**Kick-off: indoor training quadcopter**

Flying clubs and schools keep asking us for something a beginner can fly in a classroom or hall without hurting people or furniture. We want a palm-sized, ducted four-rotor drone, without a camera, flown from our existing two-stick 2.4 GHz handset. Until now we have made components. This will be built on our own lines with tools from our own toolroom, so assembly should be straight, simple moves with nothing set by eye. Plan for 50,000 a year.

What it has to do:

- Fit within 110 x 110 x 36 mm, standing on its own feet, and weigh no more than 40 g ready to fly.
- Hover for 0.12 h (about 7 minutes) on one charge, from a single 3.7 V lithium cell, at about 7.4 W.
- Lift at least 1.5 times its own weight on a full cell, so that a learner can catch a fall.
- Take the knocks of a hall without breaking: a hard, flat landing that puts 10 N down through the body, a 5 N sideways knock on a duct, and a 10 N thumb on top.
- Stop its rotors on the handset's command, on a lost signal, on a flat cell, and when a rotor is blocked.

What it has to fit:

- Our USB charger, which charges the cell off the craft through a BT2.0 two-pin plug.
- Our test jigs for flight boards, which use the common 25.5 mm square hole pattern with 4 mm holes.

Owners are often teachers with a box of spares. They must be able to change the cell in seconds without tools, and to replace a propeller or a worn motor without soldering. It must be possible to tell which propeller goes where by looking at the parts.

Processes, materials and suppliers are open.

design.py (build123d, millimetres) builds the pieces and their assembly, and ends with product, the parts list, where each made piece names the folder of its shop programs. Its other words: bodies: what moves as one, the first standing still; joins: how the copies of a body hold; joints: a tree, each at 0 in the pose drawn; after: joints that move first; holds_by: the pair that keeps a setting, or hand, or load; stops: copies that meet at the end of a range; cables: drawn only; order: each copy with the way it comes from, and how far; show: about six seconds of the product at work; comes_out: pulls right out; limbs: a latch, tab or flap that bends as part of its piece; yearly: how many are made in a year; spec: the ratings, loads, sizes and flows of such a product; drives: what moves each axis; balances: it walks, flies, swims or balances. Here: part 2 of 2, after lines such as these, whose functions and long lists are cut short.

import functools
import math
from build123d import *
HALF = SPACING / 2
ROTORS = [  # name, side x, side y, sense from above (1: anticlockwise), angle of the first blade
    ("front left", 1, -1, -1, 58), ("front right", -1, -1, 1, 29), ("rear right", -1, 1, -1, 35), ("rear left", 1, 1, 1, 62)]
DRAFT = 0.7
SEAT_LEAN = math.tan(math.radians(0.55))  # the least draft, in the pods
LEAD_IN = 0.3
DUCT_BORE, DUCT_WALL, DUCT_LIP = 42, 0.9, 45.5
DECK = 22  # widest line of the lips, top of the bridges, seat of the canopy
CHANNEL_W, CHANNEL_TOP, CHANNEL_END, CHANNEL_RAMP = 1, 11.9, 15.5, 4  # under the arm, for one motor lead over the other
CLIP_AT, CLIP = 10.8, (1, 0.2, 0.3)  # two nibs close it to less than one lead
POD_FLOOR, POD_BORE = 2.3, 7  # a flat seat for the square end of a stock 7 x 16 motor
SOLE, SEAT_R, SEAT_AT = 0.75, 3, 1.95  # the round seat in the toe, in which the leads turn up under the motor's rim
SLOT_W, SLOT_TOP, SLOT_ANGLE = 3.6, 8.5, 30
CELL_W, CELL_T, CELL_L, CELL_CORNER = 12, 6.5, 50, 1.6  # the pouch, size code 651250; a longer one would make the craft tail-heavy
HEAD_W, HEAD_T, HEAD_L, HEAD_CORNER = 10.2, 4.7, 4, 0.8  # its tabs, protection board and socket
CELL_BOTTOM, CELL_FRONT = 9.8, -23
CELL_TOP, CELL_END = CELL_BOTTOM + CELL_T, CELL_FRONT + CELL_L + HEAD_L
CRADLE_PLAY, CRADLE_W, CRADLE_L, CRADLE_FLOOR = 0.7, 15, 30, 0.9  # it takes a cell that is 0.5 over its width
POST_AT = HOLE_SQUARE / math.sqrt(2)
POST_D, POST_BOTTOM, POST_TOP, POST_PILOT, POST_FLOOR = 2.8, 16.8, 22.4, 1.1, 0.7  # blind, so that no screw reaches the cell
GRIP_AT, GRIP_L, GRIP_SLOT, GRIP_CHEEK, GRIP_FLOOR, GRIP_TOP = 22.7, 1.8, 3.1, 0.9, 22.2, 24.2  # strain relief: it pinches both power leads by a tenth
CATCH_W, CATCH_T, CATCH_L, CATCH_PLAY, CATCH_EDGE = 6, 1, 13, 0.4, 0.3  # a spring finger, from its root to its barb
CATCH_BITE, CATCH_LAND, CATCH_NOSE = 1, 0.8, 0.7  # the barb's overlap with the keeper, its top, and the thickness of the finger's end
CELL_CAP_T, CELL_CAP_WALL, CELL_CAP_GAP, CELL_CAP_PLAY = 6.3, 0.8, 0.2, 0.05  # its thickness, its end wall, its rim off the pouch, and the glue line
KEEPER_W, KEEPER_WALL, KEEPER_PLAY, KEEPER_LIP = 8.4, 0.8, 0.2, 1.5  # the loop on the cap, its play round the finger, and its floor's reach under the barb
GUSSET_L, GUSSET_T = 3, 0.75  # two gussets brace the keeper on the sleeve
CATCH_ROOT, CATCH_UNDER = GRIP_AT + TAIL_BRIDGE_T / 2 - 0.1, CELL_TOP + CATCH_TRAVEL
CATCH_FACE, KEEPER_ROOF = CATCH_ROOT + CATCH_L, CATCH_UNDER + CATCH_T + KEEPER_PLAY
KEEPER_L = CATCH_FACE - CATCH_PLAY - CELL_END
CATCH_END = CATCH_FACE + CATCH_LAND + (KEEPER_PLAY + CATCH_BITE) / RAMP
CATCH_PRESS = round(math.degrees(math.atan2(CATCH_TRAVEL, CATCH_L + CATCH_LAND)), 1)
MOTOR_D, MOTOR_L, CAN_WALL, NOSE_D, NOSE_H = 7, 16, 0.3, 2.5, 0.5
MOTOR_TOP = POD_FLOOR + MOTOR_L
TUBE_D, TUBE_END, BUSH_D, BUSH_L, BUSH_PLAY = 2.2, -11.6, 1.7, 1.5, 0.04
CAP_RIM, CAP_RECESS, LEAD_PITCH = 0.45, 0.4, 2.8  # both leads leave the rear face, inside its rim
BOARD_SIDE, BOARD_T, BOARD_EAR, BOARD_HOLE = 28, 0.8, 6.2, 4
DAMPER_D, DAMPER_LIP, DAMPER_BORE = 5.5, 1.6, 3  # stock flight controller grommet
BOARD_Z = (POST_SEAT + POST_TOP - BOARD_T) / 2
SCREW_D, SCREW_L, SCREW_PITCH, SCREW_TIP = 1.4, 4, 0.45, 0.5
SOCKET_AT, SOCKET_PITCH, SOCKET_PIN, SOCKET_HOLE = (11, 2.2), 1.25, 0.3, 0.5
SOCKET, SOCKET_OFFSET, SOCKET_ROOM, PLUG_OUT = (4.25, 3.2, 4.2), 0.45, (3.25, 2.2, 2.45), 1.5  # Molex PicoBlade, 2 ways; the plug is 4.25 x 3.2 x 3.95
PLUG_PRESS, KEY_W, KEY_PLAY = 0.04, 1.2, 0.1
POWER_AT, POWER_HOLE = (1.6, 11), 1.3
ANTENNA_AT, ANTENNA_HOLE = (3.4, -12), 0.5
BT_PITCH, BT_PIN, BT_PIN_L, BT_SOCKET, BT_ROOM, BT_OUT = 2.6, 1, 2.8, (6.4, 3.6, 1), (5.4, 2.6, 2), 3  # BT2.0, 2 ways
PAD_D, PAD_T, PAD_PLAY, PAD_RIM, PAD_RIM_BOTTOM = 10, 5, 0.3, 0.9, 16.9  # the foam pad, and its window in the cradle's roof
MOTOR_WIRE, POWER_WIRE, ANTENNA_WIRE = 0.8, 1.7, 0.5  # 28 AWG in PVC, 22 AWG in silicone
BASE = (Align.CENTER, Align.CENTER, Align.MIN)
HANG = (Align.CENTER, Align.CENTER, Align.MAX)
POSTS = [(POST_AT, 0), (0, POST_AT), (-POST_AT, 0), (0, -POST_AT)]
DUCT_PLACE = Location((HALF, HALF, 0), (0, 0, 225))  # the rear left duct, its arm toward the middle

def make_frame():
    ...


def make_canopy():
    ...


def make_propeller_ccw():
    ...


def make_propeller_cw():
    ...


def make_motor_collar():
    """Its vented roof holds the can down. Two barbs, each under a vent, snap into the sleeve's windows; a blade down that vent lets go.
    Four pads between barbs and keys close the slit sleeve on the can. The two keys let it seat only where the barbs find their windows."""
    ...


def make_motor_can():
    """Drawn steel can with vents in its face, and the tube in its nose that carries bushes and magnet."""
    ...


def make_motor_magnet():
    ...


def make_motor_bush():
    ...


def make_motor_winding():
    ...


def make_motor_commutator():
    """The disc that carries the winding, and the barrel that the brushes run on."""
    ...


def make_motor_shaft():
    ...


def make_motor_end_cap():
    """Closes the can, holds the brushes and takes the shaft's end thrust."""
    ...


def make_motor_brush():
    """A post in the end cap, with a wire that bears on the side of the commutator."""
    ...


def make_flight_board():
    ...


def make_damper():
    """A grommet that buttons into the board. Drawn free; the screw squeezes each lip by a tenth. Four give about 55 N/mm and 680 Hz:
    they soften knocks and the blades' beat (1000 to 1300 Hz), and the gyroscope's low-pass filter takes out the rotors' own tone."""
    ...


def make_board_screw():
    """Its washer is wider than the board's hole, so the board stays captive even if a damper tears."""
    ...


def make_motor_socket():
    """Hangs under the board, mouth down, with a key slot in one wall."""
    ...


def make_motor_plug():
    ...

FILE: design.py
def make_cell():
    """The pouch in its shrink sleeve, along z from its front end; its head holds the tabs, the protection board and a keyed socket."""
    mouth = CELL_L + HEAD_L + BT_SOCKET[2]
    with BuildPart() as cell:
        with BuildSketch():
            RectangleRounded(CELL_W, CELL_T, CELL_CORNER)
        extrude(amount=CELL_L)
        fillet(cell.edges().group_by(Axis.Z)[0], CELL_CORNER - 0.1)
        with BuildSketch(Plane.XY.offset(CELL_L)):
            RectangleRounded(HEAD_W, HEAD_T, HEAD_CORNER)
        extrude(amount=HEAD_L)
        chamfer(cell.edges().group_by(Axis.Z)[-1], LEAD_IN)
        with Locations((0, 0, mouth)):
            Box(*BT_SOCKET, align=HANG)
            Box(*BT_ROOM, align=HANG, mode=Mode.SUBTRACT)
            Box(KEY_W, BT_SOCKET[1] / 2, BT_ROOM[2], align=(Align.CENTER, Align.MAX, Align.MAX), mode=Mode.SUBTRACT)
            with GridLocations(BT_PITCH, 0, 2, 1):
                Cylinder(BT_PIN / 2, BT_ROOM[2] + BT_PIN_L + 0.2, align=HANG, mode=Mode.SUBTRACT)
    return cell.part


def keeper_way():
    """The way for the catch through the cap's keeper; it widens toward the nose, and its mouth is flared."""
    end, high = KEEPER_L + KEEPER_LIP, KEEPER_ROOF - CELL_TOP
    with BuildPart() as way:
        for z, flare in ((end, 0), (LEAD_IN, 0), (0, LEAD_IN / 2)):
            grow = (end - z) * SEAT_LEAN
            with BuildSketch(Plane.XY.offset(z)):
                with Locations((0, CELL_T / 2 - grow)):
                    Rectangle(CATCH_W + 2 * (KEEPER_PLAY + grow + flare), high + 2 * grow + flare, align=(Align.CENTER, Align.MIN))
        loft(ruled=True)
    return way.part


@functools.cache
def make_cell_cap():
    """Glued over the cell's head, within the pouch's outline, along z from the head's end. The catch passes through the keeper on its top."""
    rim, end = CELL_CAP_GAP - HEAD_L, KEEPER_L + KEEPER_LIP
    floor, roof = CELL_T / 2, KEEPER_ROOF - CELL_BOTTOM - CELL_T / 2
    with BuildPart() as cap:
        with BuildSketch() as outline:
            RectangleRounded(CELL_W, CELL_CAP_T, CELL_CORNER)
        extrude(amount=CELL_CAP_WALL, taper=DRAFT)
        extrude(outline.sketch, amount=rim, taper=DRAFT)
        # The keeper, whose floor runs on under the barb
        with BuildPart():
            with BuildSketch():
                with Locations((0, (floor + roof) / 2)):
                    RectangleRounded(KEEPER_W, roof - floor + 2 * KEEPER_WALL, KEEPER_WALL / 2)
            extrude(amount=end, taper=DRAFT)
            with BuildSketch(Plane.YZ):
                Polygon((floor + LEAD_IN, end), (roof - LEAD_IN, KEEPER_L), (roof + 2 * KEEPER_WALL, KEEPER_L), (roof + 2 * KEEPER_WALL, end), align=None)
            extrude(amount=KEEPER_W, both=True, mode=Mode.SUBTRACT)
        add(keeper_way(), mode=Mode.SUBTRACT)
        for x in (KEEPER_W / 2 - GUSSET_T, -KEEPER_W / 2):
            with BuildSketch(Plane.YZ.offset(x)):
                Polygon((floor - LEAD_IN, -GUSSET_L), (roof, 0), (floor - LEAD_IN, 0), align=None)
            extrude(amount=GUSSET_T, dir=(1, 0, 0))
        # The seat for the head, and the window for the socket
        with BuildSketch():
            RectangleRounded(HEAD_W + 2 * CELL_CAP_PLAY, HEAD_T + 2 * CELL_CAP_PLAY, HEAD_CORNER)
        extrude(amount=rim, taper=-DRAFT, mode=Mode.SUBTRACT)
        with BuildSketch():
            RectangleRounded(BT_SOCKET[0] + 2 * KEEPER_PLAY, BT_SOCKET[1] + 2 * KEEPER_PLAY, LEAD_IN)
        extrude(amount=CELL_CAP_WALL, mode=Mode.SUBTRACT)
    return cap.part


def make_power_plug():
    with BuildPart() as plug:
        Box(BT_ROOM[0] + PLUG_PRESS, BT_ROOM[1] + PLUG_PRESS, BT_ROOM[2], align=HANG)
        chamfer(plug.edges().group_by(Axis.Z)[0], LEAD_IN)
        Box(KEY_W - KEY_PLAY, (BT_SOCKET[1] - KEY_PLAY) / 2, BT_ROOM[2] - LEAD_IN, align=(Align.CENTER, Align.MAX, Align.MAX))
        Box(BT_SOCKET[0], BT_SOCKET[1], BT_OUT, align=BASE)
        with GridLocations(BT_PITCH, 0, 2, 1):
            Cylinder(BT_PIN / 2, BT_ROOM[2] + BT_PIN_L, align=HANG)
        chamfer(plug.edges().group_by(Axis.Z)[0], LEAD_IN)
    return plug.part


def make_cell_pad():
    """Self-adhesive foam under the board; it reaches down through the cradle's roof and keeps the cell from rattling. Drawn free; the cell squeezes it by 1.1."""
    with BuildPart() as pad:
        Cylinder(PAD_D / 2, PAD_T, align=BASE)
    return pad.part


CELL_Z = CELL_BOTTOM + CELL_T / 2
CELL_MOUTH = CELL_END + BT_SOCKET[2]
CAP_PLACE = Location((0, CELL_END, CELL_Z), (-90, 0, 180))  # keeper up
PODS = [Location((x * HALF, y * HALF, 0), (0, 0, x * y * (45 + SLOT_ANGLE))) for _, x, y, _, _ in ROTORS]  # x along the slots
MOTORS, REVERSE_MOTORS = ([pod * Pos(0, 0, MOTOR_TOP) for pod, rotor in zip(PODS, ROTORS) if rotor[3] == sense] for sense in (-1, 1))
SOCKETS = [Location((x * SOCKET_AT[0], y * SOCKET_AT[1], BOARD_Z), (0, 0, 90 - 90 * x)) for _, x, y, _, _ in ROTORS]  # pin 1, the plus, lies outward

if __name__ == "__main__":
    collar, can, magnet, bush, end_cap, brush = make_motor_collar(), make_motor_can(), make_motor_magnet(), make_motor_bush(), make_motor_end_cap(), make_motor_brush()
    shaft, commutator, winding = make_motor_shaft(), make_motor_commutator(), make_motor_winding()
    damper, screw, socket, plug = make_damper(), make_board_screw(), make_motor_socket(), make_motor_plug()
    assembly = Compound(children=[
        Location() * make_frame(),  # Frame-1
        Location() * make_canopy(),  # Canopy-1
        *[Location((x * HALF, y * HALF, 0), (0, 0, angle)) * make_propeller_cw() for _, x, y, sense, angle in ROTORS if sense < 0],  # Propeller CW
        *[Location((x * HALF, y * HALF, 0), (0, 0, angle)) * make_propeller_ccw() for _, x, y, sense, angle in ROTORS if sense > 0],  # Propeller CCW
        *[pod * collar for pod in PODS],  # Motor collar
        *[motor * can for motor in MOTORS],  # Motor can
        *[motor * magnet for motor in MOTORS],  # Motor magnet
        *[motor * Pos(0, 0, z) * bush for motor in MOTORS for z in (NOSE_H - BUSH_L, TUBE_END)],  # Motor bush
        *[motor * end_cap for motor in MOTORS],  # Motor end cap
        *[motor * Rot(0, 0, angle) * brush for motor in MOTORS for angle in (0, 180)],  # Motor brush
        *[motor * shaft for motor in MOTORS],  # Motor shaft
        *[motor * commutator for motor in MOTORS],  # Motor commutator
        *[motor * winding for motor in MOTORS],  # Motor winding
        *[motor * can for motor in REVERSE_MOTORS],  # Reverse motor can
        *[motor * magnet for motor in REVERSE_MOTORS],  # Reverse motor magnet
        *[motor * Pos(0, 0, z) * bush for motor in REVERSE_MOTORS for z in (NOSE_H - BUSH_L, TUBE_END)],  # Reverse motor bush
        *[motor * end_cap for motor in REVERSE_MOTORS],  # Reverse motor end cap
        *[motor * Rot(0, 0, angle) * brush for motor in REVERSE_MOTORS for angle in (0, 180)],  # Reverse motor brush
        *[motor * shaft for motor in REVERSE_MOTORS],  # Reverse motor shaft
        *[motor * commutator for motor in REVERSE_MOTORS],  # Reverse motor commutator
        *[motor * winding for motor in REVERSE_MOTORS],  # Reverse motor winding
        Pos(0, 0, BOARD_Z) * make_flight_board(),  # Flight board-1
        *[Pos(*at, BOARD_Z - DAMPER_LIP) * damper for at in POSTS],  # Damper
        *[Pos(*at, POST_TOP) * screw for at in POSTS],  # Board screw
        *[place * socket for place in SOCKETS],  # Motor socket
        *[place * plug for place in SOCKETS],  # Motor plug
        Pos(0, 0, BOARD_Z - PAD_T) * make_cell_pad(),  # Cell pad-1
        Location((0, CELL_FRONT, CELL_Z), (-90, 0, 0)) * make_cell(),  # Cell-1
        CAP_PLACE * make_cell_cap(),  # Cell cap-1
        Location((0, CELL_MOUTH, CELL_Z), (-90, 0, 0)) * make_power_plug(),  # Power plug-1
    ])


def route(points, first, last):
    """A cable's way through points on the frame, each with its heading."""
    points = [Vector(p) for p in points]
    ways = [Vector(first), *((b - p).normalized() + (p - a).normalized() for a, p, b in zip(points, points[1:], points[2:])), Vector(last)]
    return [["frame", list(p), list(way.normalized())] for p, way in zip(points, ways)]


LEAD_WAYS = {  # the upper lead and the lower: to the clip and from it (along the arm, beside it, z), then the loop to the plug, under the duct or through its notch
    1: ([(3.7, 2.6, 5.2), (3.9, 2, 6.9), (5.4, 0.2, 9.2), (8.3, 0, 11.1)], [(12.7, -0.1, 11), (15.6, 0.5, 9.8), (17, 1.8, 9.9)],
        [(17.9, 11, 11.4), (20, 7.7, 12.9), (19.7, 3.7, 12), (15.2, 2.1, 10.1), (11.5, 2.2, 11.4)],
        [(17.6, 11.3, 11.4), (20, 9.5, 16.2), (21.2, 6.2, 17.2), (20.8, 2.6, 14.1), (15.8, 2.2, 10.1), (11.5, 2.2, 11.4)]),
    -1: ([(4.1, 1.9, 5.1), (4.4, 1.5, 6.5), (6, 0, 8.7), (8.8, 0, 10.4)], [(12.4, 0.1, 10.3), (15.6, 0.4, 9), (17.6, 1.3, 9.4)],
         [(16, 11, 11.6), (19, 7.4, 13.1), (18.9, 4.5, 12.5), (15.6, 2.3, 11), (12.7, 2.1, 12)],
         [(15.9, 11.1, 11.8), (19, 9.4, 16.3), (20.2, 6.3, 17.2), (19.9, 3.3, 14.9), (15.8, 2.3, 11.2), (12.8, 2.2, 11.9)])}


def in_toe(side, steps=8, last=80):
    """A lead's turn in the toe's seat, from one step before the motor's rear face to the top of the heel, while it draws up to its neighbour."""
    radius, close = SEAT_R - MOTOR_WIRE / 2 - 0.05, MOTOR_WIRE / 2 + 0.01
    first = -math.acos((SOLE + SEAT_R - POD_FLOOR - CAP_RECESS) / radius)
    turns = [first + (math.radians(last) - first) * k / steps for k in range(-1, steps + 1)]
    beside = lambda turn: close + (LEAD_PITCH / 2 - close) * (1 - math.sin(turn)) / (1 - math.sin(first))
    return [Vector(SEAT_AT + radius * math.sin(turn), side * beside(turn), SOLE + SEAT_R - radius * math.cos(turn)).rotate(Axis.Z, SLOT_ANGLE) for turn in turns]


def motor_lead(x, y, side):
    """From the motor's rear face round the seat in the toe, up the inner slot, through the clip under the arm, and round to the plug."""
    rise, away, under_duct, through_notch = LEAD_WAYS[side]
    clip = (CLIP_AT, 0, CHANNEL_TOP - MOTOR_WIRE + side * MOTOR_WIRE / 2)
    on_arm = [tuple((DUCT_PLACE * Pos(point)).position) for point in (*in_toe(side), *rise, clip, *away)]
    plug = (SOCKET_AT[0] - side * SOCKET_PITCH / 2, SOCKET_AT[1], BOARD_Z - SOCKET[2] - PLUG_OUT)
    points = (*on_arm, *(through_notch if (x, y) == (1, -1) else under_duct), plug)
    return route([(x * px, y * py, pz) for px, py, pz in points], (0, 0, -1), (0, 0, 1))[1:]


POWER_LOOPS = {  # the black lead and the red: both swing to the right, round the end of the catch
    -1: [(-2.3, 30, 22.1), (-5.6, 37.8, 22.3), (-5.6, 40.8, 19.9), (-4.2, 41.5, 16.5), (-2.4, 39.5, 13.8)],
    1: [(-0.4, 30.1, 21.9), (-2.3, 36.5, 21.7), (-1.8, 39.9, 19.6), (-0.6, 40.7, 16.6), (0.7, 39, 14)]}


def power_lead(side):
    """From the board over the rear screw, through the grip and the tail's notch, and in a slack half loop to the cell's plug."""
    tail, laid = side * POWER_WIRE / 2, GRIP_FLOOR + POWER_WIRE / 2 + 0.05
    inside = [(side * POWER_AT[0], POWER_AT[1], BOARD_Z + BOARD_T), (side * 1.4, POWER_AT[1] + 2, 24.1), (side * 1.1, POST_AT - 1.7, 25.2), (tail, POST_AT + 1.5, 24.4),
              (tail, GRIP_AT - 0.5, laid + 0.1), (tail * 1.05, HALF - 1, laid)]
    way = route([*inside, *POWER_LOOPS[side], (side * BT_PITCH / 2, CELL_MOUTH + BT_OUT, CELL_Z)], (0, 0.3, 1), (0, -1, 0))
    return [*way[:-1], ["cell", *way[-1][1:]]]


MOTOR_KINDS = {-1: "Motor", 1: "Reverse motor"}  # by sense: each is built to turn one way, with red on plus
RETURN_LEAD = {-1: "black", 1: "yellow"}
MOTOR = {sense: f"coreless motor 7 x 16, shaft 1, 3.7 V, 46000 rpm, 1.1 A, {way}, red and {RETURN_LEAD[sense]} leads" for sense, way in ((-1, "clockwise"), (1, "anticlockwise"))}
MOTOR_PARTS = {  # material, finish, grams; the end cap's are with the leads
    "can": ("steel, nickel plated", "nickel", 0.92), "magnet": ("neodymium magnet", "steel", 1.2), "bush": ("sintered bronze", "bronze", 0.01),
    "end cap": ("PA6", "black plastic", 0.22), "brush": ("silver palladium wire", "brass", 0.002), "shaft": ("stainless steel", "steel", 0.12),
    "commutator": ("PBT with silver segments", "brown plastic", 0.03), "winding": ("copper", "copper", 0.34)}
SCREW = "washer-head thread-forming screw for plastics PWA 1.4 x 4, washer 4.5, cross recess"
CELL = (f"lithium polymer stick cell {CELL_T * 10:.0f}{CELL_W}{CELL_L}, 3.7 V, 300 mAh, 30 C, with 12 A protection board, thermistor and BT2.0 socket, "
        f"{CELL_MOUTH - CELL_FRONT} long overall")
PROPELLERS = ["Propeller CW-1", "Propeller CCW-1", "Propeller CW-2", "Propeller CCW-2"]
FOUR = range(1, 5)


def motor_part(n, part):
    """The copy of a part in rotor n's motor."""
    return f"{MOTOR_KINDS[ROTORS[n - 1][3]]} {part}-{(n + 1) // 2}"


def motor_parts(n):
    kind, last = MOTOR_KINDS[ROTORS[n - 1][3]], (n + 1) // 2 * 2
    return [*(motor_part(n, part) for part in ("can", "magnet", "end cap", "shaft", "commutator", "winding")), *(f"{kind} {part}-{last - k}" for part in ("bush", "brush") for k in (1, 0))]


def spin(turns):
    """Where the four rotors stand after so many turns each, in their own senses."""
    return {name: 360 * sense * n for (name, _, _, sense, _), n in zip(ROTORS, turns)}


product = {
    "name": "Ducted nano quadcopter",
    "yearly": 50000,
    "balances": True,
    "pieces": {
        "Frame": {"folder": "frame", "material": "PP", "finish": "black plastic"},
        "Canopy": {"folder": "canopy", "material": "ABS", "finish": "black plastic"},
        "Propeller CW": {"folder": "propeller_cw", "material": "PA6", "finish": "gloss black plastic"},
        "Propeller CCW": {"folder": "propeller_ccw", "material": "PA6", "finish": "gloss black plastic"},
        "Motor collar": {"folder": "motor_collar", "material": "PA6", "finish": "gloss black plastic"},
        "Flight board": {"folder": "flight_board", "material": "FR4", "finish": "green"},
        "Cell cap": {"folder": "cell_cap", "material": "PA6", "finish": "black plastic"},
        "Cell pad": {"folder": "cell_pad", "material": "foam", "finish": "black foam"},
        **{f"{kind} {part}": {"bought": MOTOR[sense], "material": material, "finish": finish, "grams": grams}
           for sense, kind in MOTOR_KINDS.items() for part, (material, finish, grams) in MOTOR_PARTS.items()},
        "Damper": {"bought": "flight controller grommet M3 for a 4 mm hole, 5.5 x 4, silicone 30 Shore A", "material": "silicone", "finish": "grey rubber", "grams": 0.06},
        "Board screw": {"bought": SCREW, "material": "steel, zinc plated", "finish": "zinc steel", "grams": 0.1,
                        "threads": [{"male": True, "d": SCREW_D, "pitch": -SCREW_PITCH, "from": [0, 0, 0], "to": [0, 0, -SCREW_L]}]},
        "Motor socket": {"bought": "PicoBlade 53047-0210 board socket, 2 ways, 1.25 mm, 2 A on 28 AWG", "material": "PA6", "finish": "white plastic", "grams": 0.06},
        "Motor plug": {"bought": "PicoBlade 51021-0200 crimp plug, 2 ways, 1.25 mm, 2 A on 28 AWG", "material": "PA6", "finish": "white plastic", "grams": 0.05},
        "Cell": {"bought": CELL, "material": "foil pouch, lithium polymer", "finish": "black plastic", "grams": 7.8},
        "Power plug": {"bought": "BT2.0 connector plug, 2 ways, 1 mm solid pins, 9 A, 15 A peak, on 22 AWG silicone wire", "material": "PA6", "finish": "white plastic", "grams": 0.9}},
    # The power plug is the only switch, and is pulled before the cell is drawn out; it is listed with the cell
    "bodies": {"frame": ["Frame-1"], "cell": ["Cell-1", "Cell cap-1", "Power plug-1"],
               **{f"{rotor[0]} rotor": [propeller, *(motor_part(n, part) for part in ("shaft", "commutator", "winding"))] for n, rotor, propeller in zip(FOUR, ROTORS, PROPELLERS)}},
    "joins": [["Canopy-1", "Frame-1", "snap"], ["Cell pad-1", "Flight board-1", "glue"], ["Cell cap-1", "Cell-1", "glue"], ["Power plug-1", "Cell-1", "press"],
              *(join for n, propeller in zip(FOUR, PROPELLERS) for join in (
                  [motor_part(n, "can"), "Frame-1", "press"], [f"Motor collar-{n}", "Frame-1", "snap"], [propeller, motor_part(n, "shaft"), "press"],
                  [f"Damper-{n}", "Flight board-1", "snap"], [f"Motor socket-{n}", "Flight board-1", "solder"], [f"Motor plug-{n}", f"Motor socket-{n}", "press"]))],
    "joints": [*({"name": name, "type": "hinge", "on": "frame", "moves": f"{name} rotor", "at": [x * HALF, y * HALF, MOTOR_TOP], "axis": [0, 0, 1]} for name, x, y, _, _ in ROTORS),
               {"name": "cell", "type": "slide", "on": "frame", "moves": "cell", "at": [0, 0, CELL_Z], "axis": [0, 1, 0], "range": [0, 40], "comes_out": True,
                "after": {"cell catch": CATCH_PRESS}, "holds_by": ["Cell pad-1", "Cell-1"]}],
    "limbs": [{"name": "cell catch", "of": "Frame-1", "box": [[-CATCH_W / 2 - 0.2, CATCH_ROOT + CATCH_T / 2, CATCH_UNDER - 0.5], [CATCH_W / 2 + 0.2, CATCH_END + 0.5, KEEPER_ROOF + CATCH_BITE + 0.5]],
               "at": [0, CATCH_ROOT, CATCH_UNDER + CATCH_T / 2], "axis": [-1, 0, 0], "range": [0, CATCH_PRESS]}],
    "stops": [{"joint": "cell", "at": 0, "between": ["Cell-1", "Frame-1"]}, {"joint": "cell catch", "at": CATCH_PRESS, "between": ["cell catch", "Cell cap-1"]}],
    # Direct drive, 1.4 ohm and 0.74 mN m an ampere: 0.74 mN m at 1.1 A, 1.4 mN m at the 2 A limit. With 0.12 ohm in cell and plug, a full cell gives
    # 26700 rpm and 14.8 g of thrust a motor, 1.8 times the weight, and a half-used one 1.5 times; a hover takes 20000 rpm and 0.42 mN m.
    "drives": [{"joint": rotor[0], "by": [motor_part(n, "can"), motor_part(n, "winding")], "rated": 0.00074, "peak": 0.0014, "speed": 26700 * 360 / 60} for n, rotor in zip(FOUR, ROTORS)],
    # Rails: VBAT, 3.7 V (4.2 full) from the cell through the BT2.0 plug (9 A, 15 A peak) and two 22 AWG leads to J5: 2 A in a hover, 4.5 A flat out,
    #        8 A with all four motors at their limit, 8.6 A if they stalled without it. The cell's protection board is the fuse, and trips at 12 A.
    #        +2V8, 2.8 V at 40 mA from the regulator U4 behind the diode D5, for controller U1, gyroscope and accelerometer U2 and radio U3.
    # Motors: front left Q1, R11 and J1, front right Q2, R12 and J2, rear right Q3, R13 and J3, rear left Q4, R14 and J4; each a 5 A low-side MOSFET with a
    #        flywheel diode, a 20 milliohm shunt that U1 reads, and two 28 AWG leads. U1 cuts the duty back so that no motor takes more than 2 A.
    #        Pin 1 of every socket is plus and takes the red lead, so the motor's build alone sets the sense.
    #        No brakes or encoders. The antenna is a 31 mm wire on J6.
    # Stop: the handset's stop command, a lost signal, a flat cell, or a motor that draws a blocked rotor's current for its duty for 0.3 s
    #        (11 K in its winding) take the gates low; pulling the BT2.0 plug cuts everything.
    "cables": [*({"d": MOTOR_WIRE, "finish": f"{colour} plastic", "through": motor_lead(x, y, side)} for _, x, y, sense, _ in ROTORS for side, colour in ((1, RETURN_LEAD[sense]), (-1, "red"))),
               {"d": POWER_WIRE, "finish": "black rubber", "through": power_lead(-1)},
               {"d": POWER_WIRE, "finish": "red rubber", "through": power_lead(1)},
               {"d": ANTENNA_WIRE, "finish": "white plastic", "through": route([(*ANTENNA_AT, BOARD_Z + BOARD_T), (2.8, -10, 27), (0, -3, 29.8), (-3, 5, 30), (-2, 12.5, 29.1)], (0, 0, 1), (0.3, 1, -0.2))}],
    # Each motor's plug comes with it, hanging outside the pod's slit, and the power plug with the board; both are listed where they are plugged in
    "order": [{"put": ["Frame-1"]},
              *({"put": motor_parts(n), "from": [0, 0, 1], "travel": 25} for n in FOUR),
              {"put": [f"Motor collar-{n}" for n in FOUR], "from": [0, 0, 1], "travel": 12},
              {"group": "board", "steps": [{"put": ["Flight board-1"]},
                                           {"put": [f"Motor socket-{n}" for n in FOUR], "from": [0, 0, -1], "travel": 6},
                                           {"put": ["Cell pad-1"], "from": [0, 0, -1], "travel": 8},
                                           {"put": [f"Damper-{n}" for n in FOUR], "from": [0, 0, 1], "travel": 5}]},
              {"put": ["@board"], "from": [0, 0, 1], "travel": 15},
              {"put": [f"Board screw-{n}" for n in FOUR], "from": [0, 0, 1], "travel": 10},
              {"put": [f"Motor plug-{n}" for n in FOUR], "from": [0, 0, -1], "travel": 20},
              {"put": ["Canopy-1"], "from": [0, 0, 1], "travel": 15},
              {"put": PROPELLERS, "from": [0, 0, 1], "travel": 16},
              {"group": "cell", "steps": [{"put": ["Cell-1"]}, {"put": ["Cell cap-1"], "from": [0, 1, 0], "travel": 8}]},
              {"put": ["@cell"], "from": [0, 1, 0], "travel": 75},
              {"put": ["Power plug-1"], "from": [0, 1, 0], "travel": 22}],
    "show": [{"light": True, "seconds": 0.4},
             {"move": spin((1, 1, 1, 1)), "seconds": 0.9, "steady": True},
             {"move": spin((4, 4, 4, 4)), "seconds": 1.2, "steady": True},
             {"move": spin((7, 6, 6, 7)), "seconds": 1, "steady": True},
             {"move": spin((9, 8, 9, 10)), "seconds": 1, "steady": True},
             {"move": spin((12, 10, 12, 12)), "seconds": 1, "steady": True},
             {"move": spin((13, 11, 13, 13)), "seconds": 0.9, "steady": True}],
    "spec": {"size": [100, 100, 32], "grams": 31, "volts": 3.7, "watts": 7.4, "run_hours": 0.12,
             "loads": [{"on": "Frame-1", "newtons": 10, "way": [0, 0, -1], "at": [0, CRADLE_L / 2 - 3, CELL_BOTTOM]},
                       {"on": "Frame-1", "newtons": 5, "way": [0, 1, 0], "at": [HALF, -HALF - DUCT_LIP / 2, DECK]},
                       {"on": "Canopy-1", "newtons": 10, "way": [0, 0, -1], "at": [0, 0, 32]}]},
}
